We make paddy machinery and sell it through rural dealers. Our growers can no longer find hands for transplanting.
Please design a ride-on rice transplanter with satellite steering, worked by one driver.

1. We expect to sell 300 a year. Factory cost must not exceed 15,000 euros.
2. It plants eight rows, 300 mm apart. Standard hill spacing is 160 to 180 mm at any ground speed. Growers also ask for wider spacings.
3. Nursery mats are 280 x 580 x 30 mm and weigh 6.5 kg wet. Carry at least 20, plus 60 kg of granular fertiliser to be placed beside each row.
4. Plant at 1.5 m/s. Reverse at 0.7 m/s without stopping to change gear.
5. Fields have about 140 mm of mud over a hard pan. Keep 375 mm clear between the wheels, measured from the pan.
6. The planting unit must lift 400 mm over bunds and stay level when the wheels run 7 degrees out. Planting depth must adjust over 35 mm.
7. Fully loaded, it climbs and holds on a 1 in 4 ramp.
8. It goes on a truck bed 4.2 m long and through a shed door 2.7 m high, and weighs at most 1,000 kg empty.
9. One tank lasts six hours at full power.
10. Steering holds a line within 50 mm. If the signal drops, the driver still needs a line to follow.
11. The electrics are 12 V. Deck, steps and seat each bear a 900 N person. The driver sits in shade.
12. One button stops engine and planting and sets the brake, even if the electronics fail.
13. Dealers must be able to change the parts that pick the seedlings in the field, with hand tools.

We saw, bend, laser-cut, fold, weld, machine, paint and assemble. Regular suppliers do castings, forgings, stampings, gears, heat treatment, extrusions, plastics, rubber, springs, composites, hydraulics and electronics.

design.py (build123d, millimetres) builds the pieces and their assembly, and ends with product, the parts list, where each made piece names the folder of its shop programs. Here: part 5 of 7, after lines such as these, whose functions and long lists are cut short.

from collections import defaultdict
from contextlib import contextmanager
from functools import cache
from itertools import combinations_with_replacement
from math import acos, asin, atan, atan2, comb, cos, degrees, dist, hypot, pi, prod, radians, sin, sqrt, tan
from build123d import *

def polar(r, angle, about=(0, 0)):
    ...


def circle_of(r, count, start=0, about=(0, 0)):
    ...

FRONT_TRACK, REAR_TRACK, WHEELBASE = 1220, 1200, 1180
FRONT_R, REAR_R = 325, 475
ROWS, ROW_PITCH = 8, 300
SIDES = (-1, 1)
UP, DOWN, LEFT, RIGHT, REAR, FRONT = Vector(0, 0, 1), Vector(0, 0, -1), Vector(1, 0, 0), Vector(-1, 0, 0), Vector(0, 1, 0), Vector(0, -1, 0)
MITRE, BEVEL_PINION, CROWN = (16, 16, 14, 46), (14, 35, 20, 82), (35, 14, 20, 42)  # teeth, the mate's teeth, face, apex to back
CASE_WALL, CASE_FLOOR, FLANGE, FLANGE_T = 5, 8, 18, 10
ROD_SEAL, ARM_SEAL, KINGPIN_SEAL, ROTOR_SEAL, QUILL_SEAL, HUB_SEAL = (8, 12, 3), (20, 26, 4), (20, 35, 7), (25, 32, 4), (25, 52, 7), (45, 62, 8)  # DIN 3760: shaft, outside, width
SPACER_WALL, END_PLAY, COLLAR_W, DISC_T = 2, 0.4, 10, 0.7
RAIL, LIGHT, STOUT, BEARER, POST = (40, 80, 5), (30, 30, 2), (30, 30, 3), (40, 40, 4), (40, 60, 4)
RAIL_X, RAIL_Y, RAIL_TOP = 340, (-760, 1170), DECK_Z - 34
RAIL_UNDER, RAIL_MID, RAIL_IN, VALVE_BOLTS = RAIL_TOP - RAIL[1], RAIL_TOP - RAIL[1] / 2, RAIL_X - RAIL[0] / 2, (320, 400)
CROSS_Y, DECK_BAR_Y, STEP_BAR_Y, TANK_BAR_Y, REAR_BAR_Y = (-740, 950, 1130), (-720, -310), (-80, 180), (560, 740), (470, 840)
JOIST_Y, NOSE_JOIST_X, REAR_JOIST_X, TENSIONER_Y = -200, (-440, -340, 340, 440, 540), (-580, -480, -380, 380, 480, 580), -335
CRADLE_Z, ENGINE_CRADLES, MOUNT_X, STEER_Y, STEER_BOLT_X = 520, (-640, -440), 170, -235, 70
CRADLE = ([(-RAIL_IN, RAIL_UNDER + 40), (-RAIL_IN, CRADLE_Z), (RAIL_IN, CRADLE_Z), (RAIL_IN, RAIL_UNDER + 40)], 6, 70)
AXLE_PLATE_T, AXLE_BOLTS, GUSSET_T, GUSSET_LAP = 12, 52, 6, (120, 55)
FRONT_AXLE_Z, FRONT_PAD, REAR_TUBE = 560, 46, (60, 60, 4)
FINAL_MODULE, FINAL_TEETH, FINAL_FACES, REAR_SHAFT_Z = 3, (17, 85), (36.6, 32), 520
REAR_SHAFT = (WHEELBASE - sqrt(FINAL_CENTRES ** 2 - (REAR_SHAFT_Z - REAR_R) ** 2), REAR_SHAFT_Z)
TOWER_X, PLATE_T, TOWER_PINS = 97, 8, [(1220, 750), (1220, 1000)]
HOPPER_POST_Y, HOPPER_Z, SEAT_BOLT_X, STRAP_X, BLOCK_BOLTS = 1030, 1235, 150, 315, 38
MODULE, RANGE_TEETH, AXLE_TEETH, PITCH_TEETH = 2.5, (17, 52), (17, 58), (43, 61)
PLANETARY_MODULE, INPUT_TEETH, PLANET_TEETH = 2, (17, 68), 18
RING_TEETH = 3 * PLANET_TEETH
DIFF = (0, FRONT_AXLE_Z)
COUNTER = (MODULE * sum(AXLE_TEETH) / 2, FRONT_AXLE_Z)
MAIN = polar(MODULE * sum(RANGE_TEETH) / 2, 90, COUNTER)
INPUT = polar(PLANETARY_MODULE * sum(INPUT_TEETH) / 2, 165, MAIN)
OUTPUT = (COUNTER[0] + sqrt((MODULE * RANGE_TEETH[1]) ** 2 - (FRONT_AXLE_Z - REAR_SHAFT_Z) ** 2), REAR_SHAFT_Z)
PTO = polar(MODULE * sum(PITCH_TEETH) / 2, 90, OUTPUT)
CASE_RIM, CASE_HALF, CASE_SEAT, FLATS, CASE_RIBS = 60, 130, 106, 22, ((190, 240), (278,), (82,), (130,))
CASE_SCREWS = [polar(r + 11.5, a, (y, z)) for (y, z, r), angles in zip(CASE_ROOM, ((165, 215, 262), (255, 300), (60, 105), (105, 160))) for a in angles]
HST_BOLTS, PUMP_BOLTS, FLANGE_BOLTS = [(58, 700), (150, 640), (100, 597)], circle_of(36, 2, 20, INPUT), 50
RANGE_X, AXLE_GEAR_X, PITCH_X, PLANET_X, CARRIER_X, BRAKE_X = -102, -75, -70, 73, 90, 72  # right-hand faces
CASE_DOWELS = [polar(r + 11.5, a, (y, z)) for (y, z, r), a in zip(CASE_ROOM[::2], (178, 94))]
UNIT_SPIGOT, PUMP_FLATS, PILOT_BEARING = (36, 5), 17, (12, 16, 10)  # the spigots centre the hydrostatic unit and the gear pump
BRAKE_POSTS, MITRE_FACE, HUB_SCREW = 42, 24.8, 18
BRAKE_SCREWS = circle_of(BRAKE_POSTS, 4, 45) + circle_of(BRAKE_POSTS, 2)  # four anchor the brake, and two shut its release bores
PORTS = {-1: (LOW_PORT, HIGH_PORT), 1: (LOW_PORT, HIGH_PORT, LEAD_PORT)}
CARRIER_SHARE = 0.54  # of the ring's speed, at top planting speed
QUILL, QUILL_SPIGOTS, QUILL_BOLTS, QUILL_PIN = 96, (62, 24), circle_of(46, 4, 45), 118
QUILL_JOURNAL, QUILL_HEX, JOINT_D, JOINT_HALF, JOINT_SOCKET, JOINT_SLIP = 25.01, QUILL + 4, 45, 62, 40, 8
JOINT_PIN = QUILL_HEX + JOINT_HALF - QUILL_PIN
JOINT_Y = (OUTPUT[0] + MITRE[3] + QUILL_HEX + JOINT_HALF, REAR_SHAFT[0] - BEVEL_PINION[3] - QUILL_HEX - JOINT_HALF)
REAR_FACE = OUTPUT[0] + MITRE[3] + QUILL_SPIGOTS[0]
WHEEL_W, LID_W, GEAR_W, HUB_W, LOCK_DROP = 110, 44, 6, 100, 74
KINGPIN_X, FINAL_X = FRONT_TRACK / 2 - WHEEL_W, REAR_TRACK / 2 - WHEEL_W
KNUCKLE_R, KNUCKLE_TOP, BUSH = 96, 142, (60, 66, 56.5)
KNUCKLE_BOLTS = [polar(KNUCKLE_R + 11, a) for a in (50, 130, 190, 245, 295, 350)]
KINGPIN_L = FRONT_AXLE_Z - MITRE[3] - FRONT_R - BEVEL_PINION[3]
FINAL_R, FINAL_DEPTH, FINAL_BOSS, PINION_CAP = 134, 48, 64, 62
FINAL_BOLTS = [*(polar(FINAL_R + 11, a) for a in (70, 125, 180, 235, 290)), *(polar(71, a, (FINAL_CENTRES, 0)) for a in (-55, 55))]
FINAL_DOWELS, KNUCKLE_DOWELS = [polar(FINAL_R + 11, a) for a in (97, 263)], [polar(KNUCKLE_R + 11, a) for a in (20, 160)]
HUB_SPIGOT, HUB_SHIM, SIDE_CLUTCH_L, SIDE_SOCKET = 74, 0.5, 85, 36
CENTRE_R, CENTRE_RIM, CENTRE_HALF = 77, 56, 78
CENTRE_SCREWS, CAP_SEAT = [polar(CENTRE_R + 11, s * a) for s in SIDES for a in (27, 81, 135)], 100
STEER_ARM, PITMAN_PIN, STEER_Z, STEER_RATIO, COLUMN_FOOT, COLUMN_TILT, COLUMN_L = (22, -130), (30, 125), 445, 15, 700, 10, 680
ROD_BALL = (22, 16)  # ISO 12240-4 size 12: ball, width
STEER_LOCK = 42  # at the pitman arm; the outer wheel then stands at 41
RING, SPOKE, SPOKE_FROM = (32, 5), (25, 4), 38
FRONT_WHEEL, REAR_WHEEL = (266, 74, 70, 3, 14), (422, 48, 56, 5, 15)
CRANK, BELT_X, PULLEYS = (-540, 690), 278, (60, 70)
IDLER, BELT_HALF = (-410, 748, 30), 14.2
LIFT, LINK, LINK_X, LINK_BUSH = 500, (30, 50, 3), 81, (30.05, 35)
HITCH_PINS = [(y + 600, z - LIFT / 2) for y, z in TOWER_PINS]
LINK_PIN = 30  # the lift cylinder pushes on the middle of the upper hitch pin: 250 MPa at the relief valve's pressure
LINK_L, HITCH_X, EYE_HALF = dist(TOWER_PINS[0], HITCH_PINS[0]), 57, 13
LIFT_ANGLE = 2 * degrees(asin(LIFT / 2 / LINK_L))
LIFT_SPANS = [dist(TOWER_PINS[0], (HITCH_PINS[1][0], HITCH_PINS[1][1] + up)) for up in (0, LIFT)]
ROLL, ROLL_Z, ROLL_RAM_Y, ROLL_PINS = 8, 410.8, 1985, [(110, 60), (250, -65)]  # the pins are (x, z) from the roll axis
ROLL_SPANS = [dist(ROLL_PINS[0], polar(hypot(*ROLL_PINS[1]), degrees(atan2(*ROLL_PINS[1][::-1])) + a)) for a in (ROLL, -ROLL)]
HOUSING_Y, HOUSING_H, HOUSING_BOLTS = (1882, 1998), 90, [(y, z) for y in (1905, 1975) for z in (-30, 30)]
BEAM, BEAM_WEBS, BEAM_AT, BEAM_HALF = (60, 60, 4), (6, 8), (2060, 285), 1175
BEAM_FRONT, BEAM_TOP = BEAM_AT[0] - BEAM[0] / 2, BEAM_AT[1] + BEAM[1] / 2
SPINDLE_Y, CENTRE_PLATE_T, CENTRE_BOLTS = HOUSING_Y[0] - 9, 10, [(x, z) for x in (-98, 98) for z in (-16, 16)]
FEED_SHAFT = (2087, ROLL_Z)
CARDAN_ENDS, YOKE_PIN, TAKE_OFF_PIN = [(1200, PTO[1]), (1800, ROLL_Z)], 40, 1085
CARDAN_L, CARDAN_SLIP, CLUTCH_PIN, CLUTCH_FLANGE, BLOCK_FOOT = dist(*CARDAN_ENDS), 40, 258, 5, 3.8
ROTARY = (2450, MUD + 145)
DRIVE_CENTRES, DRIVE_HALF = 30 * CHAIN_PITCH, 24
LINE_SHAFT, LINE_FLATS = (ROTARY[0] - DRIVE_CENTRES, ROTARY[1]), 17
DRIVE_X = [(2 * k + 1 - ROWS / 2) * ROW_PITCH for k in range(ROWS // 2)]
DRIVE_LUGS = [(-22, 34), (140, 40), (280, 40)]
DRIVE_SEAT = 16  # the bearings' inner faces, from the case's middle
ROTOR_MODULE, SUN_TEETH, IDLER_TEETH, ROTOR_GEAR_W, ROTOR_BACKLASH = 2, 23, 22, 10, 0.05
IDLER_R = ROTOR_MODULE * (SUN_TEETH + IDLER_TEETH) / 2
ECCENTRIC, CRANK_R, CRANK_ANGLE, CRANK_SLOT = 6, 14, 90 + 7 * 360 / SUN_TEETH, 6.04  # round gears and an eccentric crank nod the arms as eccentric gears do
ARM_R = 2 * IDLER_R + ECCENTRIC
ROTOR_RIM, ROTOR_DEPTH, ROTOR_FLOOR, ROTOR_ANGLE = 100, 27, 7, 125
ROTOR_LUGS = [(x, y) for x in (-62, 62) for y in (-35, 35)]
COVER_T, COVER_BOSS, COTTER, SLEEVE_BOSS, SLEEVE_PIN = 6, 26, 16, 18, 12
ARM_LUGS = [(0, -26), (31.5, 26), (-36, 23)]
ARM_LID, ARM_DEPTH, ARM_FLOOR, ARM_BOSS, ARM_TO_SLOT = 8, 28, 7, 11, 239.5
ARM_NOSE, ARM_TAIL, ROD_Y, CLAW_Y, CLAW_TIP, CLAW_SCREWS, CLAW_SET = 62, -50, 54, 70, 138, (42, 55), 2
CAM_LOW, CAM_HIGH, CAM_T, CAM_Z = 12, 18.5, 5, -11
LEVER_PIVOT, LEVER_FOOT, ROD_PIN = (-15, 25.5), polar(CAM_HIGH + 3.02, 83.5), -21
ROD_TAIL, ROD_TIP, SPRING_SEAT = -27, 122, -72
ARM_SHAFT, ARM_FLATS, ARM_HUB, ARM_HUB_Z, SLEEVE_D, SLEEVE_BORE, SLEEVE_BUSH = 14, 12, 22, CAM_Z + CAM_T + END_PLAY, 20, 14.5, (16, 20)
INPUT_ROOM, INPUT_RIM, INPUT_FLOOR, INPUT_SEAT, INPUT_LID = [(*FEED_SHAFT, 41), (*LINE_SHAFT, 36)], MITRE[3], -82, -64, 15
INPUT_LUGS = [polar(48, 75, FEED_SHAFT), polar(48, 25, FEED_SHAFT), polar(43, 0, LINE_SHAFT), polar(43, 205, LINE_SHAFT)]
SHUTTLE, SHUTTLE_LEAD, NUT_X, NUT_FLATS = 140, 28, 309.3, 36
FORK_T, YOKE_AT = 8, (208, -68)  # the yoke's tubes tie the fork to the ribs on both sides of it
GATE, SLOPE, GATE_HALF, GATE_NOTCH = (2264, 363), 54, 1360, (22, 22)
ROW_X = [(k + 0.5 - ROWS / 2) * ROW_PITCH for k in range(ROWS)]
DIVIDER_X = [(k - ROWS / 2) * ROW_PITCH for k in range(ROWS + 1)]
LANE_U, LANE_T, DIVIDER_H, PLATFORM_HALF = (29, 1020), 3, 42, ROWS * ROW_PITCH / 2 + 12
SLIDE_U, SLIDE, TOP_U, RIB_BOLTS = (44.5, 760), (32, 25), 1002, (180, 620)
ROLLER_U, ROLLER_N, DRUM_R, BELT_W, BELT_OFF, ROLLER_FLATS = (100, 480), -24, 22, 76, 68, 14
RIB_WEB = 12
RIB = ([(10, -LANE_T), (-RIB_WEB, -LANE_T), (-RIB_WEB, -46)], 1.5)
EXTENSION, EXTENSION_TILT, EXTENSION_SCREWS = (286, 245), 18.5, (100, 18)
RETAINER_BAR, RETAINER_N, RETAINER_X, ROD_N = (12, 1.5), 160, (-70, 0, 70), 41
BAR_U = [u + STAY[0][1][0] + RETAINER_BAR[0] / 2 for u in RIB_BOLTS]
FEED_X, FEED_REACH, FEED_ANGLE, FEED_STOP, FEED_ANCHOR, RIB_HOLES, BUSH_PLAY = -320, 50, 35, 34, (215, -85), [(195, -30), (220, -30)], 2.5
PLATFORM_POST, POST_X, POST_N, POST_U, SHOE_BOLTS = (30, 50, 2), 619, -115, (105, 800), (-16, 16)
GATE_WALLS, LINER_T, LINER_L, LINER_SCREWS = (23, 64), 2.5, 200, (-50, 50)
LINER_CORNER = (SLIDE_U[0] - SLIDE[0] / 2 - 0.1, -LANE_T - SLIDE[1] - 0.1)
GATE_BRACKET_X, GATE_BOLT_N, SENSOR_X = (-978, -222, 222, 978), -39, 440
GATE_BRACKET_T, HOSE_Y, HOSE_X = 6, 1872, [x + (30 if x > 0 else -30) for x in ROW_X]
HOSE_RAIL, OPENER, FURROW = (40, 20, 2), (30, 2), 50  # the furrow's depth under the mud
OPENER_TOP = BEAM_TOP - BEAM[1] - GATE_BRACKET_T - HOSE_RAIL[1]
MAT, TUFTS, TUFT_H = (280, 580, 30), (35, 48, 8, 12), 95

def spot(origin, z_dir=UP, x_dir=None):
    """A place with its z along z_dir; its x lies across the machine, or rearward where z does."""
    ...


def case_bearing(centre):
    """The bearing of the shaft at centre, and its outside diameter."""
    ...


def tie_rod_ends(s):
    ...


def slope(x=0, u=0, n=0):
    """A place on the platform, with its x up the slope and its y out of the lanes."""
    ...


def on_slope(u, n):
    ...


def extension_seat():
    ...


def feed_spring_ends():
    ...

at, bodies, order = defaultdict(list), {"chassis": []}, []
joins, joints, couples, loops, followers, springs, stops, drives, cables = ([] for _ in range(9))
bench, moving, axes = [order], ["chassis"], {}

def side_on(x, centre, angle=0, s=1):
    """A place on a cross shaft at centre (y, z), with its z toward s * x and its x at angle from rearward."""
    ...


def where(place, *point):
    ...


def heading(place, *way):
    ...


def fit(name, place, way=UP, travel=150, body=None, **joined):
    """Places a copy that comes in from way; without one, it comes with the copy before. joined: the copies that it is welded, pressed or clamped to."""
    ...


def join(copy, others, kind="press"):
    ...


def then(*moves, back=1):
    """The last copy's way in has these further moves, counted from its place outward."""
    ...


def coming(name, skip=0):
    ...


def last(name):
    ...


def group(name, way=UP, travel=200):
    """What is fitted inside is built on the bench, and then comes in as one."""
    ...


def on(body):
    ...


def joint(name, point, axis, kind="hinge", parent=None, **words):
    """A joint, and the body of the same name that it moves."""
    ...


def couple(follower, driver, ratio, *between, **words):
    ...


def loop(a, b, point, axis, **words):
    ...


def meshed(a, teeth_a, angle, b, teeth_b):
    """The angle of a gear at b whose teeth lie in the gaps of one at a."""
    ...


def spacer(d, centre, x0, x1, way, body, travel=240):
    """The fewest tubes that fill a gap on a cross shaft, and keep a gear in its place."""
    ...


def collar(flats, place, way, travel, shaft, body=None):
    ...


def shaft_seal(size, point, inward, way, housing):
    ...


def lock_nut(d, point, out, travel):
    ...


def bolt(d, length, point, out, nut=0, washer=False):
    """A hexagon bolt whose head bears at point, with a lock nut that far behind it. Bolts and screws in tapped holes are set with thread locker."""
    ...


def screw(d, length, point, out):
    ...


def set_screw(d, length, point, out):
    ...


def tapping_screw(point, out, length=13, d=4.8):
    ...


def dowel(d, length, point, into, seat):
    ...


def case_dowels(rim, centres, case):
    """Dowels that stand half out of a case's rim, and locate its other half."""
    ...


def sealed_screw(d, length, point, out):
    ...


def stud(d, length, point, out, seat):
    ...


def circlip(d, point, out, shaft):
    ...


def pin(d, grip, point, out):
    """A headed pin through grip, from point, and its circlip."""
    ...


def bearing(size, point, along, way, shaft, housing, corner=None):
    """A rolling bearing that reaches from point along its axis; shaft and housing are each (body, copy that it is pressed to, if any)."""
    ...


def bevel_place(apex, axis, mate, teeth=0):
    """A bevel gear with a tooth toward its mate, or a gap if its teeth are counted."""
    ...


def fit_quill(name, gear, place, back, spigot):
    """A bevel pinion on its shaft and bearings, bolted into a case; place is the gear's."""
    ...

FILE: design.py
def fit_transmission():
    shafts = {"differential": DIFF, "countershaft": COUNTER, "output shaft": OUTPUT, "pitch shaft": PTO, "main shaft": MAIN, "pump shaft": INPUT}
    for name, centre in shafts.items():
        joint(name, (-CASE_SEAT - 6, *centre), LEFT)
    turn = {"output shaft": 180 / MITRE[0]}
    turn["countershaft"] = meshed(OUTPUT, RANGE_TEETH[1], turn["output shaft"], COUNTER, RANGE_TEETH[1])
    turn["pitch shaft"] = meshed(OUTPUT, PITCH_TEETH[0], turn["output shaft"], PTO, PITCH_TEETH[1])
    turn["pitch shaft"] = min((turn["pitch shaft"] + 360 * k / PITCH_TEETH[1] for k in range(PITCH_TEETH[1])), key=lambda a: abs(a * MITRE[0] % 360 - 180))
    turn["differential"] = meshed(COUNTER, AXLE_TEETH[0], turn["countershaft"], DIFF, AXLE_TEETH[1])
    turn["main shaft"] = meshed(COUNTER, RANGE_TEETH[1], turn["countershaft"], MAIN, RANGE_TEETH[0])
    turn["pump shaft"] = meshed(MAIN, INPUT_TEETH[1], turn["main shaft"], INPUT, INPUT_TEETH[0])
    copies = dict(zip(shafts, ("Differential-1", "Gear shaft-1", "Gear shaft-2", "Gear shaft-3", "Main shaft-1", None)))  # the pump shaft slides into its bearing
    place = lambda name, x=0: side_on(x, shafts[name], turn[name])
    gear = lambda piece, name, x, way=RIGHT: fit(piece, place(name, x), way, 240, name)
    space = lambda name, x0, x1, way=RIGHT: spacer(25 if name == "pump shaft" else 30, shafts[name], x0, x1, way, name)

    def half(name, s):
        case = fit(name, side_on(CASE_RIM, (0, 0)))
        for shaft in list(shafts)[:4 if s > 0 else 6]:
            bearing(case_bearing(shafts[shaft])[0], (s * CASE_SEAT, *shafts[shaft]), LEFT * s, RIGHT * s, (shaft, copies[shaft]), ("chassis", case), (0, *polar(1, turn[shaft])))
        return case

    case_dowels(side_on(CASE_RIM, (0, 0)), CASE_DOWELS, half("Transmission case", -1))
    with group("gear set", LEFT, 260):
        for name in ("countershaft", "output shaft", "pitch shaft"):
            fit("Gear shaft", place(name), body=name)
        fit("Differential", place("differential"), FRONT, body="differential")
        main = fit("Main shaft", place("main shaft"), body="main shaft")
        fit("Pilot bearing", place("main shaft", PLANET_X - 4 - PILOT_BEARING[2]), LEFT, 20, "main shaft", press=main)
        mitres = [gear("Cross mitre", name, 0, LEFT) for name in ("output shaft", "pitch shaft")]
        for name, end in (("output shaft", BRAKE_X), ("pitch shaft", CASE_SEAT)):
            space(name, MITRE[3], end, LEFT)
            space(name, PITCH_X + 12, MITRE_FACE)
        couple("pitch shaft", "output shaft", -PITCH_TEETH[0] / PITCH_TEETH[1], gear("Pitch gear", "pitch shaft", PITCH_X), gear("Pitch pinion", "output shaft", PITCH_X))
        with on("differential"):
            wheel = fit("Axle gear", place("differential", AXLE_GEAR_X), RIGHT)
            for hole in circle_of(42, 4, 45):
                bolt(8, 30, where(place("differential", AXLE_GEAR_X), *hole, 0), RIGHT)
        couple("differential", "countershaft", -AXLE_TEETH[0] / AXLE_TEETH[1], wheel, gear("Pinion", "countershaft", AXLE_GEAR_X - 1))
        space("pitch shaft", -CASE_SEAT, PITCH_X)
        space("output shaft", RANGE_X + 20, PITCH_X)
        space("countershaft", RANGE_X + 20, AXLE_GEAR_X - 1)
        space("countershaft", AXLE_GEAR_X + 21, CASE_SEAT, LEFT)
        wheel = gear("Range gear", "countershaft", RANGE_X)
        couple("countershaft", "output shaft", -1, wheel, gear("Range gear", "output shaft", RANGE_X))
        couple("main shaft", "countershaft", -RANGE_TEETH[1] / RANGE_TEETH[0], gear("Pinion", "main shaft", RANGE_X - 1), wheel)
        for name in ("countershaft", "output shaft"):
            space(name, -CASE_SEAT, RANGE_X)
        space("main shaft", RANGE_X + 21, PLANET_X - 26, LEFT)
        space("main shaft", -CASE_SEAT, RANGE_X - 1)
        gear("Ring hub", "main shaft", PLANET_X, LEFT)
        with on("main shaft"):
            hub = place("main shaft", PLANET_X - HUB_SCREW)
            set_screw(10, 16, where(hub, 0, FLATS / 2 + 16, 0), heading(hub, 0, 1, 0))
            ring = fit("Ring gear", place("main shaft", PLANET_X), LEFT)
            for hole in circle_of(63, 4, 45):
                screw(5, 20, where(place("main shaft", PLANET_X), *hole, -10), RIGHT)
    carrier, motor = joint("planet carrier", (CARRIER_X + 7, *MAIN), LEFT), joint("motor shaft", (CASE_HALF + 30, *MAIN), LEFT)
    sun = fit("Sun pinion", place("main shaft", PLANET_X) * Rot(0, 0, 180 / PLANET_TEETH), LEFT, body=motor)
    with group("planet carrier", LEFT), on(carrier):
        wheel = fit("Planet carrier", place("main shaft", CARRIER_X))
        fit("Needle bearing", place("main shaft", CARRIER_X + 1), LEFT, press=wheel)
        for k in range(3):
            seat = place("main shaft", PLANET_X) * Rot(0, 0, 120 * k) * Pos(PLANETARY_MODULE * PLANET_TEETH, 0)
            planet = joint(f"planet pinion {k + 1}", where(seat, 0, 0, 8), LEFT)
            couple(planet, "main shaft", (1 - CARRIER_SHARE) * RING_TEETH / PLANET_TEETH, fit("Planet pinion", seat, RIGHT, body=planet), ring, planet=True)
            stud(12, 30, where(seat, 0, 0, -0.3), RIGHT, wheel)
    couple(carrier, "main shaft", CARRIER_SHARE, "Planet pinion-1", ring, planet=True)
    couple(motor, "planet pinion 1", (4 * CARRIER_SHARE - 3) / (3 - 3 * CARRIER_SHARE), sun, "Planet pinion-1", planet=True)
    space("pump shaft", -CASE_SEAT, CARRIER_X, LEFT)
    couple("pump shaft", carrier, -INPUT_TEETH[1] / INPUT_TEETH[0], gear("Input pinion", "pump shaft", CARRIER_X, LEFT), wheel)
    with group("transmission cover", LEFT):
        half("Transmission cover", 1)
        space("output shaft", BRAKE_X + 30, CASE_SEAT)
        fit("Brake housing", side_on(BRAKE_X, OUTPUT), RIGHT)
        gear("Brake hub", "output shaft", BRAKE_X, None)
        for y, z in BRAKE_SCREWS:
            sealed_screw(8, 25, (CASE_HALF, OUTPUT[0] + y, OUTPUT[1] + z), LEFT)
    for centre in CASE_SCREWS:
        screw(6, 25, (CASE_RIM + FLANGE_T, *centre), LEFT)
    for s, fittings in ((-1, ("Hose union", "Oil filler")), (1, ("Drain plug", "Hose union", "Cable gland"))):
        for name, centre in zip(fittings, PORTS[s]):
            fit(name, side_on(s * CASE_HALF, centre, 90 - 90 * s, s), LEFT * s, 20)
    spacer(25, MAIN, CARRIER_X + 14, CASE_HALF - UNIT_SPIGOT[1], LEFT, motor)
    space("pump shaft", CARRIER_X + 14, CASE_HALF - UNIT_SPIGOT[1], LEFT)
    fit("Hydrostatic unit", side_on(CASE_HALF, (0, 0)), LEFT, 300)
    fit("Pump shaft", place("pump shaft"), None, body="pump shaft")
    fit("Motor shaft", place("main shaft") * Rot(0, 0, 180 / PLANET_TEETH), None, body=motor)
    fit("Hydraulic pump", side_on(-CASE_HALF, (0, 0)), RIGHT)
    gear("Pump rotor", "pump shaft", -CASE_HALF, None)
    for s, centres in ((1, HST_BOLTS), (-1, PUMP_BOLTS)):
        for centre in centres:
            screw(8, 25, (s * (CASE_HALF + 12), *centre), LEFT * s)
    gear("Input pulley", "pump shaft", BELT_X, LEFT)
    with on("pump shaft"):
        bolt(8, 20, (BELT_X + 15, *INPUT), LEFT, washer=True)
    for name, centre in (("propeller shaft", OUTPUT), ("power take-off", PTO)):
        joint(name, (0, REAR_FACE, centre[1]), REAR)
        mitres.append(fit_quill(name, "Cross mitre", bevel_place((0, *centre), REAR, LEFT), MITRE[3], QUILL_SPIGOTS[0]))
    couple("output shaft", "propeller shaft", -1, mitres[0], mitres[2])
    couple("power take-off", "pitch shaft", -1, mitres[3], mitres[1])
    return turn["differential"]


def side_name(s):
    return "left" if s > 0 else "right"


def fit_hub(wheel, lid, lid_place, square, turning, gear, gear_w, bolts):
    """The lid of a drop case with the wheel's shaft, bearings, seal and gear; square and turning are the fixed and the shaft's place."""
    out, point = heading(square, 0, 0, 1), lambda w: where(square, 0, 0, w)
    with group(f"{wheel} hub", out):
        lid = fit(lid, lid_place)
        if gear == "Hub crown":
            fit("Steering arm", spot((out.X * (KINGPIN_X + STEER_ARM[0]), STEER_ARM[1], STEER_Z), UP, out), -out, weld=lid)
        carrier = fit("Hub carrier", square, out)
        for x, y in QUILL_BOLTS:
            bolt(8, 16, where(square, x, y, LID_W + PLATE_T + 8), out)
        for w, along in ((CROWN[3] + HUB_SHIM, out), (HUB_W - 10, -out)):
            bearing(32007, point(w), along, -along, (wheel, coming("Wheel shaft")), (moving[-1], carrier))
        shaft_seal(HUB_SEAL, point(HUB_W - 1.7), -out, out, carrier)
        with on(wheel):
            fit("Wear sleeve", turning * Pos(0, 0, HUB_W - 10), out)
            shaft = fit("Wheel shaft", turning, out)
            fit("Hub shim", turning * Pos(0, 0, CROWN[3]), -out)
            gear = fit(gear, turning * Pos(0, 0, gear_w), -out)
            circlip(30, point(GEAR_W + 3.95), -out, shaft)
    for x, y in bolts:
        bolt(8, 16, where(square, x, y, LID_W + PLATE_T), out)
    return gear


def fit_wheel(wheel, end, turning, spokes):
    out, middle = heading(turning, 0, 0, 1), where(turning, 0, 0, WHEEL_W)
    place = spot(middle, out, DOWN)
    with on(wheel):
        with group(wheel, out):
            hub = fit("Wheel hub", turning * Pos(0, 0, HUB_W))
            web = fit("Wheel disc", place * Pos(0, 0, SPOKE[0] / 2), out, weld=hub)
            tubes = [fit(f"{end} spoke", place * Rot(0, 0, 360 * (k + 0.5) / spokes) * Pos(SPOKE_FROM, 0) * Rot(0, 90, 0), -out, weld=web) for k in range(spokes)]
            fit(f"{end} tyre", place, "poured", overmould=fit(f"{end} ring", place, -out, weld=tubes))  # pressed and vulcanised round the ring
        fit("Wheel washer", turning * Pos(0, 0, HUB_W + 40), out)
        bolt(12, 25, where(turning, 0, 0, HUB_W + 46), out)


def fit_front_leg(s, angle):
    out, side = LEFT * s, side_name(s)
    top, hub = Vector(s * KINGPIN_X, 0, FRONT_AXLE_Z), Vector(s * KINGPIN_X, 0, FRONT_R)
    foot, swing = hub + UP * BEVEL_PINION[3], 180 / MITRE[0] - s * (angle + 90)
    shaft, knuckle = joint(f"{side} kingpin shaft", foot + UP * 50, UP), joint(f"{side} kingpin", foot + UP * 30, UP, range=[-45, 45])
    wheel = joint(f"{side} front wheel", hub + out * 70, LEFT, parent=knuckle)
    upright, turning = spot(foot, UP, out) * Rot(0, 0, swing), side_on(hub.X, (0, FRONT_R), 90 + (180 - s * swing * BEVEL_PINION[0]) / CROWN[0], s)
    arm = fit("Axle arm", spot(top, FRONT * s, out), out, 10)
    then(DOWN * 150)
    for centre in circle_of(FLANGE_BOLTS, 4, 45, DIFF):
        bolt(10, 30, (s * (CASE_HALF + 14.7), *centre), out)
        then(out * 12, REAR * 4 * centre[0])
    with group(f"{side} axle shaft", out, 560), on("differential"):
        axle = fit("Axle shaft", side_on(0, DIFF, angle, s))
        spacer(30, DIFF, s * (CASE_SEAT + 14), top.X - s * MITRE[3], out, "differential", 450)
        driver = fit("Cross mitre", side_on(top.X, DIFF, angle, -s), out)
    mitre = fit("End mitre", spot(top, DOWN, heading(upright, 1, 0, 0)), out, 90, shaft)
    with group(f"{side} kingpin", DOWN):
        kingpin = fit("Kingpin", spot(foot, UP, out), press=arm)
        shaft_seal(KINGPIN_SEAL, foot + UP * (KINGPIN_L - 21), UP, UP, kingpin)
        for z, along in ((0.5, UP), (KINGPIN_L - 0.5, DOWN)):
            bearing(6004, foot + UP * z, along, -along, (shaft, coming("Kingpin shaft")), ("chassis", kingpin))
        bar = fit("Kingpin shaft", upright, body=shaft, press=mitre)
    spacer(30, DIFF, top.X - s * MITRE_FACE, top.X + s * (LID_W - 7), out, "differential", 90)
    set_screw(10, 16, top + DOWN * LOCK_DROP + out * (BUSH[0] / 2 + 9), out)
    with group(f"{side} axle cap", out):
        cap = fit("Axle cap", spot(top + out * (LID_W - 7), out), press=arm)
        bearing(6004, top + out * (LID_W - 7), out, -out, ("differential", axle), ("chassis", cap))
    with on(knuckle):
        square = spot(hub, out, REAR * s)
        with group(f"{side} knuckle", DOWN):
            fit("Pivot bush", Pos(hub + UP * KNUCKLE_TOP), press=fit("Knuckle", square * Pos(0, 0, LID_W)))
            case_dowels(square * Pos(0, 0, LID_W), KNUCKLE_DOWELS, last("Knuckle"))
        with on("chassis"):
            circlip(60, foot + UP * 3.25, DOWN, kingpin)
        pinion = fit("Bevel pinion", upright * Pos(0, 0, -BEVEL_PINION[3]), DOWN, 40, shaft, press=bar)
        then(out * 120)
        crown = fit_hub(wheel, "Knuckle lid", side_on(hub.X + s * LID_W - PLATE_T * (s < 0), (0, FRONT_R)), square, turning, "Hub crown", 0, KNUCKLE_BOLTS)
    couple(shaft, "differential", -s, mitre, driver)
    couple(wheel, shaft, -s * BEVEL_PINION[0] / CROWN[0], crown, pinion, planet=True)  # steering also rolls the crown round the pinion
    return wheel, "Front", turning, FRONT_WHEEL[3]


def fit_universal_joint(end):
    """The front (0) or the rear joint (1) of the propeller shaft, pinned on its quill."""
    centre, away = Vector(0, JOINT_Y[end], REAR_SHAFT_Z), (REAR, FRONT)[end]
    with on("propeller shaft"):
        unit = fit("Universal joint", spot(centre, away), away)
        dowel(6, JOINT_D, centre - away * JOINT_PIN + LEFT * JOINT_D / 2, RIGHT, unit)
    return unit


def fit_rear_axle():
    shaft, wheels = joint("rear cross shaft", (-CENTRE_HALF + 16, *REAR_SHAFT), LEFT), []
    angle, line = 180 + 180 / CROWN[0], degrees(atan2(REAR_SHAFT_Z - REAR_R, REAR_SHAFT[0] - WHEELBASE))
    seat = lambda x, s, body, housing: bearing(205, (x, *REAR_SHAFT), LEFT * s, RIGHT * s, (body, None), ("chassis", housing), (0, *polar(1, angle)))
    seat(24 - CENTRE_HALF, -1, shaft, fit("Centre case", side_on(CENTRE_RIM, REAR_SHAFT)))
    pinion = fit_quill("propeller shaft", "Axle pinion", bevel_place((0, *REAR_SHAFT), FRONT, LEFT), BEVEL_PINION[3], QUILL_SPIGOTS[1])
    fit_universal_joint(1)
    fit("Cross shaft", side_on(END_PLAY / 2 - CENTRE_HALF - SIDE_SOCKET, REAR_SHAFT, angle), LEFT, 200, shaft)
    couple("propeller shaft", shaft, CROWN[0] / BEVEL_PINION[0], pinion, fit("Axle crown", side_on(0, REAR_SHAFT, angle), LEFT, body=shaft))
    spacer(30, REAR_SHAFT, CROWN[3], CENTRE_RIM, LEFT, shaft)
    with group("centre lid", LEFT):
        seat(CENTRE_RIM, 1, shaft, fit("Centre lid", side_on(CENTRE_RIM, REAR_SHAFT, 0, -1)))
    for hole in CENTRE_SCREWS:
        bolt(8, 20, where(side_on(CENTRE_RIM, REAR_SHAFT), *hole, 10), LEFT)
    root, rim = CENTRE_HALF + SIDE_CLUTCH_L, FINAL_X + LID_W
    inner, floor = rim - FINAL_BOSS, rim - FINAL_DEPTH + CASE_FLOOR
    for s in SIDES:
        out, side = LEFT * s, side_name(s)
        square, cap = side_on(s * FINAL_X, (WHEELBASE, REAR_R), line, s), side_on(s * rim, REAR_SHAFT, line, s)
        turning = side_on(s * FINAL_X, (WHEELBASE, REAR_R), meshed(REAR_SHAFT, FINAL_TEETH[0], angle, (WHEELBASE, REAR_R), FINAL_TEETH[1]), s)
        wheel, half = joint(f"{side} rear wheel", where(square, 0, 0, 70), LEFT), joint(f"{side} half shaft", (s * (floor - 8), *REAR_SHAFT), LEFT)
        fit("Side clutch", side_on(s * CENTRE_HALF, REAR_SHAFT, 0, s), out)
        hubs = [fit("Side clutch hub", side_on(s * x, REAR_SHAFT, angle, way), None, body=body) for x, way, body in ((CENTRE_HALF, s, shaft), (root, -s, half))]
        fit("Half shaft", side_on(s * (root - SIDE_SOCKET + END_PLAY / 2), REAR_SHAFT, angle, s), out, body=half)
        with group(f"{side} axle tube", out, 500):
            tube = fit("Axle tube", side_on(s * (root + 10), REAR_SHAFT, 0, s))
            fit("Axle flange", side_on(s * root, REAR_SHAFT, 0, s), -out, weld=tube)
            fit("Axle flange", side_on(s * inner, REAR_SHAFT, line, -s), out, weld=tube)
            fit("Axle plate", Pos(s * RAIL_X, REAR_SHAFT[0], REAR_SHAFT_Z + REAR_TUBE[1] / 2) * Rot(0, 0, 90), weld=tube)
        for centre in circle_of(FLANGE_BOLTS, 4, 0, REAR_SHAFT):
            bolt(10, SIDE_CLUTCH_L + 25, (s * (root + 10), *centre), out)
        with group(f"{side} final case", out):
            seat(s * floor, -s, half, fit("Final case", square * Pos(0, 0, LID_W)))
            case_dowels(square * Pos(0, 0, LID_W), FINAL_DOWELS, last("Final case"))
        for centre in circle_of(FLANGE_BOLTS, 4, line, REAR_SHAFT):
            bolt(10, 25, (s * (inner - 10), *centre), -out)
        spacer(30, REAR_SHAFT, s * floor, s * (floor + 3), out, half)
        pinion = fit("Final pinion", side_on(s * (floor + 3), REAR_SHAFT, angle, s), out, body=half)
        gear = fit_hub(wheel, "Final lid", square * Pos(0, 0, LID_W), square, turning, "Final gear", GEAR_W + 4, FINAL_BOLTS)
        with group(f"{side} pinion cap", out):
            seat(s * rim, s, half, fit("Pinion cap", cap))
        for hole in QUILL_BOLTS:
            bolt(8, 16, where(cap, *hole, PLATE_T + 8), out)
        if s > 0:
            couple(half, wheel, -FINAL_TEETH[1] / FINAL_TEETH[0], pinion, gear)
            couple(shaft, half, 1, *hubs)
        else:
            couple(half, shaft, 1, *hubs[::-1])
            couple(wheel, half, -FINAL_TEETH[0] / FINAL_TEETH[1], gear, pinion)
        wheels.append((wheel, "Rear", turning, REAR_WHEEL[3]))
    return wheels


def fit_drive_line():
    with group("transmission", DOWN, 400):
        angle = fit_transmission()
        wheels = [fit_front_leg(s, angle) for s in SIDES]
    unit, front = fit_universal_joint(0), Vector(0, JOINT_Y[0], REAR_SHAFT_Z)
    with on("propeller shaft"):
        fit("Propeller shaft", spot(front, REAR), REAR)
        dowel(6, JOINT_D, front + REAR * JOINT_PIN + DOWN * JOINT_D / 2, UP, unit)
    with group("rear axle", REAR, 600):
        wheels += fit_rear_axle()
    for s in SIDES:
        for k in SIDES:
            bolt(12, 25, (s * RAIL_X, k * AXLE_BOLTS, FRONT_AXLE_Z + FRONT_PAD + AXLE_PLATE_T), UP)
            then(REAR * k * 30, LEFT * s * 100)
            bolt(12, 45, (s * RAIL_X, REAR_SHAFT[0] + k * AXLE_BOLTS, REAR_SHAFT_Z + REAR_TUBE[1] / 2 + 2 * AXLE_PLATE_T), UP, 2 * AXLE_PLATE_T)
            then(REAR * k * 30, LEFT * s * 100, back=2)
    for wheel in wheels:
        fit_wheel(*wheel)


def column():
    return Pos(0, STEER_Y, COLUMN_FOOT) * Rot(-COLUMN_TILT, 0, 0)


def fit_steering():
    steer, wheel = joint("steering", (0, STEER_Y, CRADLE_Z + 60), UP, range=[-STEER_LOCK, STEER_LOCK]), joint("steering wheel", where(column(), 0, 0, 300), heading(column(), 0, 0, 1))
    fit("Steering unit", Pos(0, STEER_Y), UP, 400)
    couple(wheel, steer, -STEER_RATIO, fit("Steering shaft", column(), None, body=wheel), fit("Pitman shaft", Pos(0, STEER_Y), None, body=steer), unit=True)
    for s in SIDES:
        bolt(8, 20, (s * STEER_BOLT_X, STEER_Y, CRADLE_Z), DOWN)
    with on(steer):
        fit("Pitman arm", Pos(0, STEER_Y, STEER_Z), DOWN)
        bolt(12, 25, (0, STEER_Y, STEER_Z), DOWN, washer=True)
    for s in SIDES:
        inner, outer = tie_rod_ends(s)
        rod = joint(f"{side_name(s)} tie rod", inner, UP, parent=steer)
        fit("Tie rod", spot(inner, UP, outer - inner), FRONT, 60, rod)
        ends = ((inner, steer), (outer, f"{side_name(s)} kingpin"))
        for point, body in ends:
            fit("Rod end ball", Pos(point), None, body=body)
        for point, body in ends:
            with on(body):
                bolt(12, 45, point + UP * ROD_BALL[1] / 2, UP, ROD_BALL[1] + PLATE_T)
        loop(rod, f"{side_name(s)} kingpin", outer, UP)


def fit_engine():
    feet = [Vector(s * MOUNT_X, y, CRADLE_Z + CRADLE[1]) for s in SIDES for y in ENGINE_CRADLES]
    for foot in feet:
        fit("Engine mount", Pos(foot))
        bolt(8, 16, foot + DOWN * CRADLE[1], DOWN)
    fit("Tensioner arm", side_on(0, (0, 0)), RIGHT, 100)
    fit("Tensioner roller", side_on(BELT_X, IDLER[:2]), None, body=joint("tensioner roller", (BELT_X, *IDLER[:2]), LEFT))
    then(FRONT * 120, UP * 200)
    bolt(8, 55, (RAIL_IN + RAIL[0], TENSIONER_Y, RAIL_MID), LEFT)
    bolt(8, 55, (-RAIL_IN - RAIL[0], TENSIONER_Y, RAIL_MID), RIGHT, RAIL[0])  # the earth stud
    with group("engine", UP, 400):
        fit("Engine", Pos())
        with on(joint("crankshaft", (100, *CRANK), LEFT)):
            fit("Crankshaft", side_on(0, CRANK), None)
            wheel = fit("Engine pulley", side_on(BELT_X, CRANK), LEFT)
            bolt(12, 25, (BELT_X + 15, *CRANK), LEFT, washer=True)
    for foot in feet:
        bolt(8, 20, foot + UP * 38, UP)
        if foot.Y == ENGINE_CRADLES[1]:
            then(REAR * 102, DOWN * 300)
    couple("crankshaft", "pump shaft", None, wheel, "Input pulley-1", belt=fit("Engine belt", side_on(BELT_X, (0, 0)), "wound"))
    couple("tensioner roller", "pump shaft", None, "Tensioner roller-1", "Input pulley-1", belt="Engine belt-1", crossed=True)  # it runs on the belt's back


def fit_ram(name, foot, head, axis, body, spans, way):
    """A cylinder from a pin on the present body to one on another."""
    along, span = (head - foot).normalized(), (head - foot).length
    barrel = joint(f"{name.lower()} barrel", foot, axis)
    rod = joint(f"{name.lower()} rod", foot + along * 80, along, "slide", barrel, range=[s - span for s in spans])
    fit(f"{name} barrel", spot(foot, axis, along), way, 60, barrel)
    fit(f"{name} rod", spot(head, axis, along), None, body=rod)
    loop(rod, body, head, axis)


def fit_lift():
    tower, hitch = ([Vector(0, *p) for p in pins] for pins in (TOWER_PINS, HITCH_PINS))
    along = (hitch[0] - tower[0]).normalized()
    frames = joint("lift", tower[0] + LEFT * LINK_X, LEFT, range=[0, LIFT_ANGLE]), joint("top link", tower[1] + LEFT * LINK_X, LEFT)
    joint("hitch", hitch[0] + LEFT * LINK_X, LEFT, parent="lift")
    loop("top link", "hitch", hitch[1] + LEFT * LINK_X, LEFT)
    for frame, start, tie in zip(frames, tower, (LINK_L - 120, 120)):
        if frame == "top link":
            fit_ram("Lift", tower[0], hitch[1], LEFT, "hitch", LIFT_SPANS, UP)
        with group(frame, REAR), on(frame):
            links = [fit("Lift link", spot(start + LEFT * s * LINK_X, along)) for s in SIDES]
            fit("Link tie", spot(start + along * tie, LEFT, along), weld=links)
            for s, link in zip(SIDES, links):
                for reach in (0, LINK_L):
                    fit("Link bush", spot(start + along * reach + LEFT * s * LINK_X, LEFT), LEFT * s, 35, press=link)
    with group("hitch", REAR), on("hitch"):
        housing = fit("Roll housing", spot((0, HOUSING_Y[0], ROLL_Z), REAR))
        for s, y in zip(SIDES, HOUSING_Y):
            fit("Pivot bush", spot((0, y, ROLL_Z), REAR * s), REAR * s, press=housing)
            with group(f"{side_name(s)} hitch plate", LEFT * s):
                cheek = fit("Hitch plate", side_on(s * HITCH_X - PLATE_T * (s < 0), (0, 0)))
                for y in (8.2 + PLATE_T, -8.2) if s > 0 else ():
                    fit("Ram lug", spot((ROLL_PINS[0][0], ROLL_RAM_Y + y, ROLL_Z + ROLL_PINS[0][1]), FRONT), LEFT, weld=cheek)
            for a, b in HOUSING_BOLTS:
                bolt(10, 25, (s * (HITCH_X + PLATE_T), a, ROLL_Z + b), LEFT * s)
    for s in SIDES:
        fit("Hitch spacer", spot(hitch[1] + LEFT * s * EYE_HALF, LEFT * s), UP, 60, "hitch")
    for body, pins, half in (("chassis", tower, TOWER_X + PLATE_T), ("hitch", hitch, LINK_X + LINK[0] / 2 + 0.5)):
        with on(body):
            for point in pins:
                pin(LINK_PIN, round(2 * half), point + LEFT * half, LEFT)
    fit("Valve block", side_on(RAIL_IN, (VALVE_BOLTS[0], RAIL_MID), 0, -1), RIGHT, 40)
    for y in VALVE_BOLTS:
        bolt(8, 55, (RAIL_IN + RAIL[0], y, RAIL_MID), LEFT)


def fit_roll():
    """The planter's spindle is in its bushes."""
    foot, head = (Vector(x, ROLL_RAM_Y, ROLL_Z + z) for x, z in ROLL_PINS)
    with on("hitch"):
        fit_ram("Roll", foot, head, FRONT, "tilt", ROLL_SPANS, LEFT)
        then(UP * 60 + RIGHT * 30, FRONT * 260, DOWN * 260)
        pin(12, 2 * (8.2 + PLATE_T), foot + FRONT * (8.2 + PLATE_T), FRONT)
        then(FRONT * 200, DOWN * 200, back=2)
    with on("tilt"):
        pin(12, BEAM_FRONT - ROLL_RAM_Y + 8.2, head + FRONT * 8.2, FRONT)
        circlip(60, (0, SPINDLE_Y + 5.95, ROLL_Z), FRONT, "Roll spindle-1")
    with on("planter input"):
        dowel(8, 30, (15, CARDAN_ENDS[1][0] + YOKE_PIN, ROLL_Z), RIGHT, "Cardan yoke-2")


def fit_clutch(place):
    """The planting clutch sits on the upper quill, under its bolts."""
    fit("Clutch coil", place, REAR, 80)
    with on("power take-off"):
        dowel(6, 32, where(place, 16, 0, QUILL_PIN), RIGHT, fit("Clutch rotor", place, None))
    return CLUTCH_FLANGE

def fit_take_off():
    front, back = (Vector(0, *p) for p in CARDAN_ENDS)
    along, point = (back - front).normalized(), lambda y: Vector(0, y, PTO[1])
    first, across = OUTPUT[0] + MITRE[3] + CLUTCH_PIN, LEFT.cross(along)
    with on("power take-off"):
        tube = fit("Take off tube", spot(point(first), REAR), REAR, 950)
        fit("Take off stub", spot(point(TAKE_OFF_PIN), REAR), REAR)
        for y in (first, TAKE_OFF_PIN):
            dowel(8, 30, point(y) + LEFT * 15, RIGHT, tube)
    fit("Pillow block", spot(point(CROSS_Y[2]), FRONT), REAR, 70)
    fit("Pillow ring", spot(point(CROSS_Y[2]), FRONT), None, body="power take-off")
    for s in SIDES:
        bolt(8, 100, (s * BLOCK_BOLTS, CROSS_Y[2], RAIL_TOP), UP, RAIL[1] + BLOCK_FOOT)
    yoke_end = fit("Cardan yoke", spot(front, FRONT), REAR, body="power take-off")
    fit("Cardan yoke", spot(back, REAR), None, body="planter input")
    fit("Cardan cross", spot(front, along), None, body=joint("front cross", front, LEFT, parent="power take-off"))
    fit("Cardan tube", spot(front, along, across), None, body=joint("cardan tube", front, across, parent="front cross"))
    fit("Cardan bar", spot(back, -along, across), None, body=joint("cardan bar", front + along * 360, along, "slide", "cardan tube", range=[-CARDAN_SLIP, CARDAN_SLIP], comes_out=True))
    fit("Cardan cross", spot(back, along), None, body=joint("rear cross", back, across, parent="cardan bar"))
    for s in SIDES:
        loop("rear cross", "planter input", back + LEFT * s * 21, LEFT)
    with on("power take-off"):
        dowel(8, 30, front + FRONT * YOKE_PIN + LEFT * 15, RIGHT, yoke_end)


def fit_arm(name, x, s, angle):
    """A planting arm on the row at x; angle is its place on the case, from forward."""
    out, centre = LEFT * s, polar(ARM_R, 180 - angle, ROTARY)
    row = side_on(x, centre, 180 - slot_angle(angle) + ARM_TO_SLOT, -1)
    ahead, above = heading(row, 1, 0, 0), heading(row, 0, 1, 0)
    point = lambda a, b, w=0: where(row, a, b, -s * w)
    layer = lambda w, thick: -s * w - thick * (s > 0)
    with group(f"{name} housing", out, 60), on(name):
        body, back = fit("Left arm" if s > 0 else "Right arm", row * Pos(0, 0, -s * ARM_LID)), ARM_LID - ARM_DEPTH - ARM_BOSS
        fit("Needle bearing", spot(point(0, 0, back + ARM_SEAL[2] + 1.5), out), out, 40, press=body)
        shaft_seal(ARM_SEAL, point(0, 0, back + 0.5), out, -out, body)
    cam = fit("Push cam", side_on(x, centre, 180 - angle, -1) * Pos(0, 0, layer(CAM_Z, CAM_T)), out, 40)
    with on(name):
        lever = joint(f"{name} lever", point(*LEVER_PIVOT, CAM_Z), LEFT, range=[0, 22])
        rod = joint(f"{name} rod", point(ARM_NOSE, ROD_Y), ahead, "slide", range=[0, 12])
        fork = fit("Push lever", row * Pos(0, 0, layer(CAM_Z, CAM_T)), out, 40, lever)
        stud(5, 14, point(*LEVER_PIVOT, CAM_Z + CAM_T + 0.2), out, body)
        shaft_seal(ROD_SEAL, point(ARM_NOSE, ROD_Y), -ahead, ahead, body)
        with on(rod):
            with group(f"{name} push rod", ahead, 100):
                ram = fit("Push rod", spot(point(0, ROD_Y), ahead))
                fit("Pusher", spot(point(ROD_TIP - 3, ROD_Y), ahead, above.cross(ahead)), ahead, 10, weld=ram)
            cross_pin = dowel(4, 14, point(ROD_PIN, ROD_Y, 3.5), -out, ram)
        followers.extend([{"joint": lever, "between": [fork, cam], "toward": 1}, {"joint": rod, "between": [cross_pin, fork], "toward": 1}])
        spring = fit("Push spring", spot(point(SPRING_SEAT, ROD_Y), ahead), -ahead, 30)
        springs.append({"copy": spring, "from": [name, list(point(SPRING_SEAT, ROD_Y))], "to": [rod, list(point(ROD_TAIL, ROD_Y))]})
        fit("Spring cap", spot(point(ARM_TAIL, ROD_Y), -ahead), -ahead, 35)
        fit("Claw", spot(point(0, CLAW_Y), above, ahead), above, 10)
        for a in CLAW_SCREWS:
            bolt(5, 8, point(a, CLAW_Y + 2), above)
        with group(f"{name} lid", out, 25):
            lid = fit("Arm lid", row * Pos(0, 0, layer(ARM_LID, 3)))
            fit("Arm hub", spot(point(0, 0, ARM_HUB_Z), out, ahead), -out, 10, weld=lid)
        for lug in ARM_LUGS:
            screw(4, 10, point(*lug, ARM_LID + 3), out)
        bolt(6, 12, point(0, 0, ARM_LID + 3), out, washer=True)


def slot_angle(angle):
    """The way from an arm's shaft to the crank pin of its planet."""
    a, b = polar(-ECCENTRIC, angle, polar(CRANK_R, CRANK_ANGLE))
    return degrees(atan2(b, a))


def fit_rotary_case(x, s, rotor, drive_case):
    out, number = LEFT * s, len(at["Rotary case"]) + 1
    point = lambda w, centre=ROTARY: Vector(x + s * w, *centre)
    place, floor, sun_angle = side_on(x + s * ROTOR_RIM, ROTARY, 180 - ROTOR_ANGLE, s), ROTOR_RIM - ROTOR_DEPTH + ROTOR_FLOOR, 180 - CRANK_ANGLE
    gear = lambda name, centre, angle, body: fit(name, side_on(x + s * (floor + 0.4), centre, angle, s), out, 70, body)
    with group(f"rotary case {number}", out, 100), on(rotor):
        case, arms = fit("Rotary case", place), {}
        bearing(6805, point(floor), -out, out, ("tilt", coming("Sun gear")), (rotor, case))
        shaft_seal(ROTOR_SEAL, point(ROTOR_RIM - ROTOR_DEPTH - 4.7), out, -out, case)
        sun = gear("Sun gear", ROTARY, 90, "tilt")
        for letter, angle in zip("ab", (ROTOR_ANGLE, ROTOR_ANGLE - 180)):
            middle, outer, pivot = (polar(r, 180 - angle, ROTARY) for r in (IDLER_R, 2 * IDLER_R, ARM_R))
            idler, planet, arm = (joint(f"{kind} {number}{letter}", point(w, c), LEFT) for kind, w, c in (("idler", floor + 5, middle), ("planet", floor + 5, outer), ("arm", ROTOR_RIM + 20, pivot)))
            between = gear("Idler gear", middle, meshed(ROTARY, SUN_TEETH, sun_angle, middle, IDLER_TEETH), idler)
            stud(10, 18, point(floor + ROTOR_GEAR_W + 0.8, middle), out, case)
            dowel(10, 16, point(floor + 9, outer), -out, case)
            wheel = gear("Planet gear", outer, sun_angle + 180, planet)
            crank = polar(CRANK_R, sun_angle, outer)
            with on(planet):
                dowel(6, 14, point(floor + 15.4, crank), -out, wheel)
            arms[arm] = angle
            fit("Arm shaft", side_on(x + s * ROTOR_RIM, pivot, 180 - slot_angle(angle), s), out, 30, arm)
            couple(idler, rotor, SUN_TEETH / IDLER_TEETH, between, sun, planet=True)
            couple(planet, idler, -IDLER_TEETH / SUN_TEETH, wheel, between)
            loop(arm, planet, point(floor + 13, crank), LEFT, type="slot", along=[0, *polar(1, 180 - slot_angle(angle))])
        cover = fit("Rotary cover", place, out, 80)
        for lug in ROTOR_LUGS:
            screw(5, 16, where(place, *lug, COVER_T), out)
        for arm, angle in arms.items():
            seat = side_on(x + s * ROTOR_RIM, polar(ARM_R, 180 - angle, ROTARY), 180 - angle, s)
            with group(f"{arm} sleeve", out, 70):
                fit("Sleeve bush", seat, -out, 25, press=fit("Cam sleeve", seat, press=cover))
            dowel(4, 14, where(seat, SLEEVE_BUSH[0] / 2 + 14.1, 0, SLEEVE_PIN), heading(seat, -1, 0, 0), cover)
            fit_arm(arm, x + s * ROW_PITCH / 2, s, angle)
    join(sun, drive_case, "glue")
    with on(rotor):
        dowel(6, 32, where(place, 0, -16 * s, COTTER), heading(place, 0, s, 0), cover)


def fit_drive_case(x):
    number = len(at["Rotary shaft"]) + 1
    rotor = joint(f"rotary {number}", (x, *ROTARY), LEFT)
    places, halves = {s: side_on(x, ROTARY, 180, s) for s in SIDES}, {}

    def half(s):
        with group(f"drive case {number} half {s + 2}", LEFT * s, 140):
            halves[s] = fit("Drive case", places[s])
            bearing(6003, (x + s * DRIVE_SEAT, *ROTARY), LEFT * s, RIGHT * s, (rotor, f"Rotary shaft-{number}"), ("tilt", halves[s]))
            bearing(204, (x + s * DRIVE_SEAT, *LINE_SHAFT), LEFT * s, RIGHT * s, ("line shaft", None), ("tilt", halves[s]))

    with group(f"drive case {number}", REAR):
        half(-1)
        with group(f"rotary shaft {number}", LEFT, 140), on(rotor):
            shaft = fit("Rotary shaft", side_on(x, ROTARY, 180 - ROTOR_ANGLE))
            driven = fit("Rotary sprocket", side_on(x, ROTARY, 90 - ROTOR_ANGLE), LEFT)
            dowel(6, 32, (x + 10, *polar(16, 90 - ROTOR_ANGLE, ROTARY)), (0, *polar(-1, 90 - ROTOR_ANGLE)), shaft)
        driver = fit("Line sprocket", side_on(x, LINE_SHAFT), LEFT, 40, "line shaft")
        couple(rotor, "line shaft", None, driven, driver, belt=fit("Drive chain", places[1], "wound"))
        half(1)
        for s in SIDES:
            for lug in DRIVE_LUGS:
                screw(6, 35, where(places[s], *lug, DRIVE_HALF + 1), LEFT * s)
        for s in SIDES:
            fit_rotary_case(x, s, rotor, halves[s])


def fit_input_case():
    feed, line = joint("feed shaft", (INPUT_RIM + 6, *FEED_SHAFT), LEFT), joint("line shaft", (INPUT_RIM + 6, *LINE_SHAFT), LEFT)
    shaft, apex = joint("planter input", (0, SPINDLE_Y + 6, ROLL_Z), REAR), Vector(0, *FEED_SHAFT)
    turn, centres = {feed: 180 + 180 / MITRE[0], line: 0}, {feed: FEED_SHAFT, line: LINE_SHAFT}
    place, chain_x = lambda body, x, s=1: side_on(x, centres[body], turn[body], s), INPUT_SEAT + DRIVE_SEAT

    def seats(housing, x, s):
        for body in centres:
            bearing(204, (x, *centres[body]), LEFT * s, RIGHT * s, (body, None), ("tilt", housing), (0, *polar(1, turn[body])))

    with group("input case", REAR):
        seats(fit("Input case", side_on(INPUT_RIM, (0, 0))), INPUT_SEAT, -1)
        wheels = [fit("Line sprocket", place(body, chain_x), LEFT, body=body) for body in (line, feed)]
        couple(line, feed, None, *wheels, belt=fit("Input chain", spot((chain_x, *FEED_SHAFT), LEFT, Vector(0, *LINE_SHAFT) - apex), "wound"))
        for body, end in ((feed, MITRE_FACE), (line, INPUT_RIM)):
            spacer(25, centres[body], chain_x + DRIVE_SEAT - 0.2, end, LEFT, body)
        mitre = fit("End mitre", place(feed, 0), LEFT, body=feed)
        with group("input lid", LEFT):
            seats(fit("Input lid", side_on(INPUT_RIM, (0, 0))), INPUT_RIM, 1)
        for lug in INPUT_LUGS:
            screw(6, 25, (INPUT_RIM + INPUT_LID, *lug), LEFT)
    fit_gate_rail()
    with group("centre plate", FRONT):
        web = fit("Centre plate", spot((0, BEAM_FRONT, ROLL_Z), FRONT))
        fit("Ram boss", spot((ROLL_PINS[1][0], BEAM_FRONT - CENTRE_PLATE_T, ROLL_Z + ROLL_PINS[1][1]), FRONT), FRONT, weld=web)
    for x, z in CENTRE_BOLTS:
        bolt(10, 90, (x, BEAM_FRONT - CENTRE_PLATE_T, BEAM_AT[1] + z), FRONT, BEAM[0] + CENTRE_PLATE_T)
    with group("roll spindle", FRONT):
        spindle, gear = fit("Roll spindle", spot((0, SPINDLE_Y, ROLL_Z), REAR)), bevel_place(apex, FRONT, LEFT)
        for y, along in ((SPINDLE_Y, REAR), (apex.Y - MITRE[3] - 0.5, FRONT)):
            bearing(6004, (0, y, ROLL_Z), along, -along, (shaft, "Input shaft-1"), ("tilt", spindle))
        couple(feed, shaft, 1, mitre, fit("End mitre", gear, REAR, 30, shaft, press=fit("Input shaft", gear * Pos(0, 0, MITRE[3]), FRONT, 230, shaft)))
    for x, z in QUILL_BOLTS:
        bolt(8, 35, (x, BEAM_FRONT - CENTRE_PLATE_T - 12, ROLL_Z + z), FRONT)
    bar = fit("Line shaft", place(line, DRIVE_X[0] - 44), LEFT, 1900, line)
    for s in SIDES:
        collar(LINE_FLATS, place(line, s * (DRIVE_X[-1] + 32.5), s), LEFT * s, 30, bar, line)
    with on(feed):
        bar = fit("Feed shaft", place(feed, 0), RIGHT, 250)
        for s in (1, -1):
            x = FEED_X + s * (SHUTTLE - 2) - 2
            collar(LINE_FLATS, place(feed, x + 10), RIGHT, 500, bar)
            fit("Feed cam", place(feed, x), RIGHT, 500)
            collar(LINE_FLATS, place(feed, x - COLLAR_W), RIGHT, 500, bar)
        spindle = fit("Shuttle screw", place(feed, 0), LEFT)
    shuttle = joint("shuttle", slope(0, SLIDE_U[0], -15).position, LEFT, "slide", range=[-SHUTTLE, SHUTTLE])
    couple(shuttle, feed, SHUTTLE_LEAD / 360, fit("Shuttle nut", side_on(NUT_X, FEED_SHAFT, 180 - SLOPE), None, body=shuttle), spindle, unit=True)


def fit_posts():
    for s in SIDES:
        outer = POST_X + PLATFORM_POST[0] / 2
        with group(f"{side_name(s)} post", LEFT * s, 60):
            cheek = fit("Post cheek", side_on(s * outer - 6 * (s < 0), (0, 0)), weld=fit("Post foot", Pos(s * (outer + 3), BEAM_AT[0], BEAM_TOP)))
            post = fit("Platform post", spot(slope(s * POST_X, 0, POST_N).position, heading(slope(), 1, 0, 0)), RIGHT * s, weld=cheek)
            fit("Post bush", side_on(s * POST_X, FEED_SHAFT), RIGHT * s, press=post)
        for k in SIDES:
            bolt(8, 80, (s * (outer + 3) + k * 40, BEAM_AT[0], BEAM_TOP + 6), UP, BEAM[1] + 6)


def fit_gate_rail():
    with group("gate rail"):
        fit("Gate rail", slope())
        for x in GATE_BRACKET_X:
            fit("Gate bracket", side_on(x, (0, 0)))
            bolt(6, 60, slope(x, GATE_WALLS[1] + GATE_BRACKET_T, GATE_BOLT_N).position, heading(slope(), 1, 0, 0), GATE_WALLS[1] - GATE_WALLS[0] + GATE_BRACKET_T)
        for x in DRIVE_X:
            fit("Slide liner", slope(x), heading(slope(), 0, 1, 0))
            for by in LINER_SCREWS:
                tapping_screw(slope(x + by, SLIDE_U[0], LINER_CORNER[1]).position, heading(slope(), 0, 1, 0), 9.5)
    with group("hose rail", DOWN):
        rail = fit("Hose rail", side_on(0, (HOSE_Y, OPENER_TOP + HOSE_RAIL[1] / 2)))
        for x in HOSE_X:
            fit("Furrow opener", spot((x, HOSE_Y, OPENER_TOP), DOWN, REAR), DOWN, weld=rail)
        for x in GATE_BRACKET_X[::3]:
            fit("Hose arm", Pos(x, 0, BEAM_TOP - BEAM[1] - GATE_BRACKET_T), weld=rail)
    for x, arms in zip(GATE_BRACKET_X, (1, 0, 0, 1)):
        bolt(8, 80 + 20 * arms, (x, BEAM_AT[0], BEAM_TOP - BEAM[1] - arms * GATE_BRACKET_T), DOWN, BEAM[1] + (1 + arms) * GATE_BRACKET_T)


def lying(x, u, n):
    """A place on the platform for a flat piece, with its y up the slope."""
    return spot(slope(x, u, n).position, heading(slope(), 0, 1, 0), RIGHT)


def fit_mat_feed():
    rollers = [joint(name, slope(11, u, ROLLER_N).position, RIGHT, **words) for name, u, words in zip(("mat feed", "upper roller"), ROLLER_U, ({"range": [0, FEED_ANGLE]}, {}))]
    bars, under = [coming("Roller shaft", k) for k in range(2)], heading(slope(), 0, -1, 0)
    web, reach = DIVIDER_X[3] - RIB_WEB, ROW_PITCH / 2 - BELT_OFF - (BELT_W + END_PLAY) / 2

    def bush(x, s, u, body, bar):
        place = side_on(x, on_slope(u, ROLLER_N), 180 - SLOPE, -s)
        fit("Roller bush", place, LEFT * s, 60, body)
        collar(ROLLER_FLATS, place * Pos(0, 0, -3.5 - COLLAR_W), LEFT * s, 60, bar, body)

    for u, body in zip(ROLLER_U, rollers):
        for x in DIVIDER_X[1:-1]:
            if (x, u) == (DIVIDER_X[3], ROLLER_U[0]):
                bush(FEED_X + 13, 1, u, body, bars[0])
            else:
                fit("Roller journal", slope(x + reach, u, ROLLER_N), LEFT, 60, body)
    for x in (row + s * BELT_OFF + BELT_W / 2 for row in ROW_X for s in SIDES):
        drums = [fit("Feed drum", slope(x, u, ROLLER_N), under, body=body) for u, body in zip(ROLLER_U, rollers)]
        couple(*rollers[::-1], None, *drums[::-1], belt=fit("Feed belt", slope(x), "wound"))
    with group("feed lever", under), on(rollers[0]):
        hub = slope(FEED_X + 6, ROLLER_U[0], ROLLER_N)
        lever = fit("Feed lever", hub, RIGHT, press=fit("Feed clutch", hub))
        stop = stud(6, 26, where(hub, *polar(FEED_STOP, -FEED_ANGLE / 2), 17.5), RIGHT, lever)
    bench[-1][-1] |= {"from": list(RIGHT), "travel": 8}
    then(under * 100)
    collar(ROLLER_FLATS, hub * Pos(0, 0, 12), under, 100, bars[0], rollers[0])
    for u, body in zip(ROLLER_U, rollers):
        bar = fit("Roller shaft", slope(PLATFORM_HALF - 5, u, ROLLER_N), LEFT, 2500, body)
        for x, s in ((DIVIDER_X[0] - RIB_WEB - BUSH_PLAY, -1), (DIVIDER_X[-1] - RIB_WEB + RIB[1] + BUSH_PLAY, 1)):
            bush(x, s, u, body, bar)
    fit("Spring plate", slope(web), under)
    for hole in RIB_HOLES:
        bolt(6, 20, slope(web + RIB[1], *hole).position, LEFT, RIB[1] + 3)
    bolt(6, 40, slope(web, *FEED_ANCHOR).position, LEFT, 3)
    lock_nut(6, slope(FEED_X - 11.5, *FEED_ANCHOR).position, RIGHT, 14)
    start, end = (slope(FEED_X - 7, p.X, p.Y).position for p in feed_spring_ends())
    springs.append({"copy": fit("Feed spring", spot(start, end - start), under, 60), "from": [rollers[0], list(start)], "to": ["shuttle", list(end)]})
    followers.append({"joint": rollers[0], "between": [lever, "Feed cam-1", "Feed cam-2"], "toward": -1})
    stops.extend({"joint": rollers[0], "at": a, "between": [stop, "Platform rib-4"]} for a in (0, FEED_ANGLE))


def fit_platform():
    out, rising = heading(slope(), 0, 1, 0), heading(slope(), 1, 0, 0)
    lengthwise, inner = lambda x: spot(slope(x).position, rising), POST_X - PLATFORM_POST[0] / 2
    with group("platform", out, 130), on("shuttle"):
        for u in SLIDE_U:
            fit("Slide rail", slope(0, u))
        fit("Top rail", slope())
        for x in ROW_X:
            fit("Lane", lying(x, 0, -LANE_T), out)
            seat = slope(x) * extension_seat()
            fit("Lane extension", spot(seat.position, heading(seat, 0, 1, 0), RIGHT), out)
            for s in SIDES:
                screw(5, 10, where(seat, EXTENSION_SCREWS[1], 3, s * EXTENSION_SCREWS[0]), heading(seat, 0, 1, 0))
        for x in DIVIDER_X:
            fit("Divider", lengthwise(x), out)
            fit("Platform rib", lengthwise(x), -out)
        fit_mat_feed()
        for lane, u in [*((k, GATE_NOTCH[1] + 2) for k in range(ROWS)), (0, GATE_NOTCH[1] + 2 + MAT[1])]:
            fit("Seedling mat", lying(ROW_X[lane], u, 3), out, rests=f"Lane-{lane + 1}")
        with group("mat retainer", out):
            bars = [fit("Retainer bar", slope(PLATFORM_HALF, u, RETAINER_N)) for u in BAR_U]
            for x in (row + by for row in ROW_X for by in RETAINER_X):
                fit("Retainer wire", slope(x), -out, weld=bars)
            for x in DIVIDER_X:
                for u, bar in zip(RIB_BOLTS, bars):
                    fit("Retainer stay", slope(x, u), -rising, 30, weld=bar)
        for x in DIVIDER_X:
            for u in (*SLIDE_U, TOP_U, *RIB_BOLTS):
                screw(5, 60 if u in RIB_BOLTS else 50, slope(x, u, DIVIDER_H + 3 * (u in RIB_BOLTS)).position, out)
            for u in RIB_BOLTS:
                lock_nut(5, slope(x, u, -LANE_T - RIB[1]).position, -out, 90)
        faces = [x - RIB_WEB + RIB[1] + FORK_T for x in DIVIDER_X[4:7]]
        with group("shuttle yoke", -out):
            fork = fit("Shuttle fork", slope(faces[1]))
            for s in SIDES:
                tube = fit("Yoke tube", slope(faces[1 + (s > 0)] - FORK_T, *YOKE_AT), LEFT * s, weld=fork)
                fit("Yoke lug", slope(faces[1 + s]), LEFT * s, weld=tube)
        for x in faces:
            for hole in RIB_HOLES:
                bolt(6, 20, slope(x, *hole).position, LEFT, FORK_T + RIB[1])
        for s in SIDES:
            fit("Slide shoe", slope(s * inner + 15 * (s < 0), SLIDE_U[1]), LEFT * s, 700, "tilt")
    for s in SIDES:
        for x in (inner - 18, inner + PLATFORM_POST[0]):
            fit("Shoe plate", slope(s * x + 3 * (s > 0), SLIDE_U[1], POST_N), -out, 60)
        for k in SHOE_BOLTS:
            bolt(6, 60, slope(s * (inner - 18), SLIDE_U[1] + k, POST_N).position, RIGHT * s, 21 + PLATFORM_POST[0])
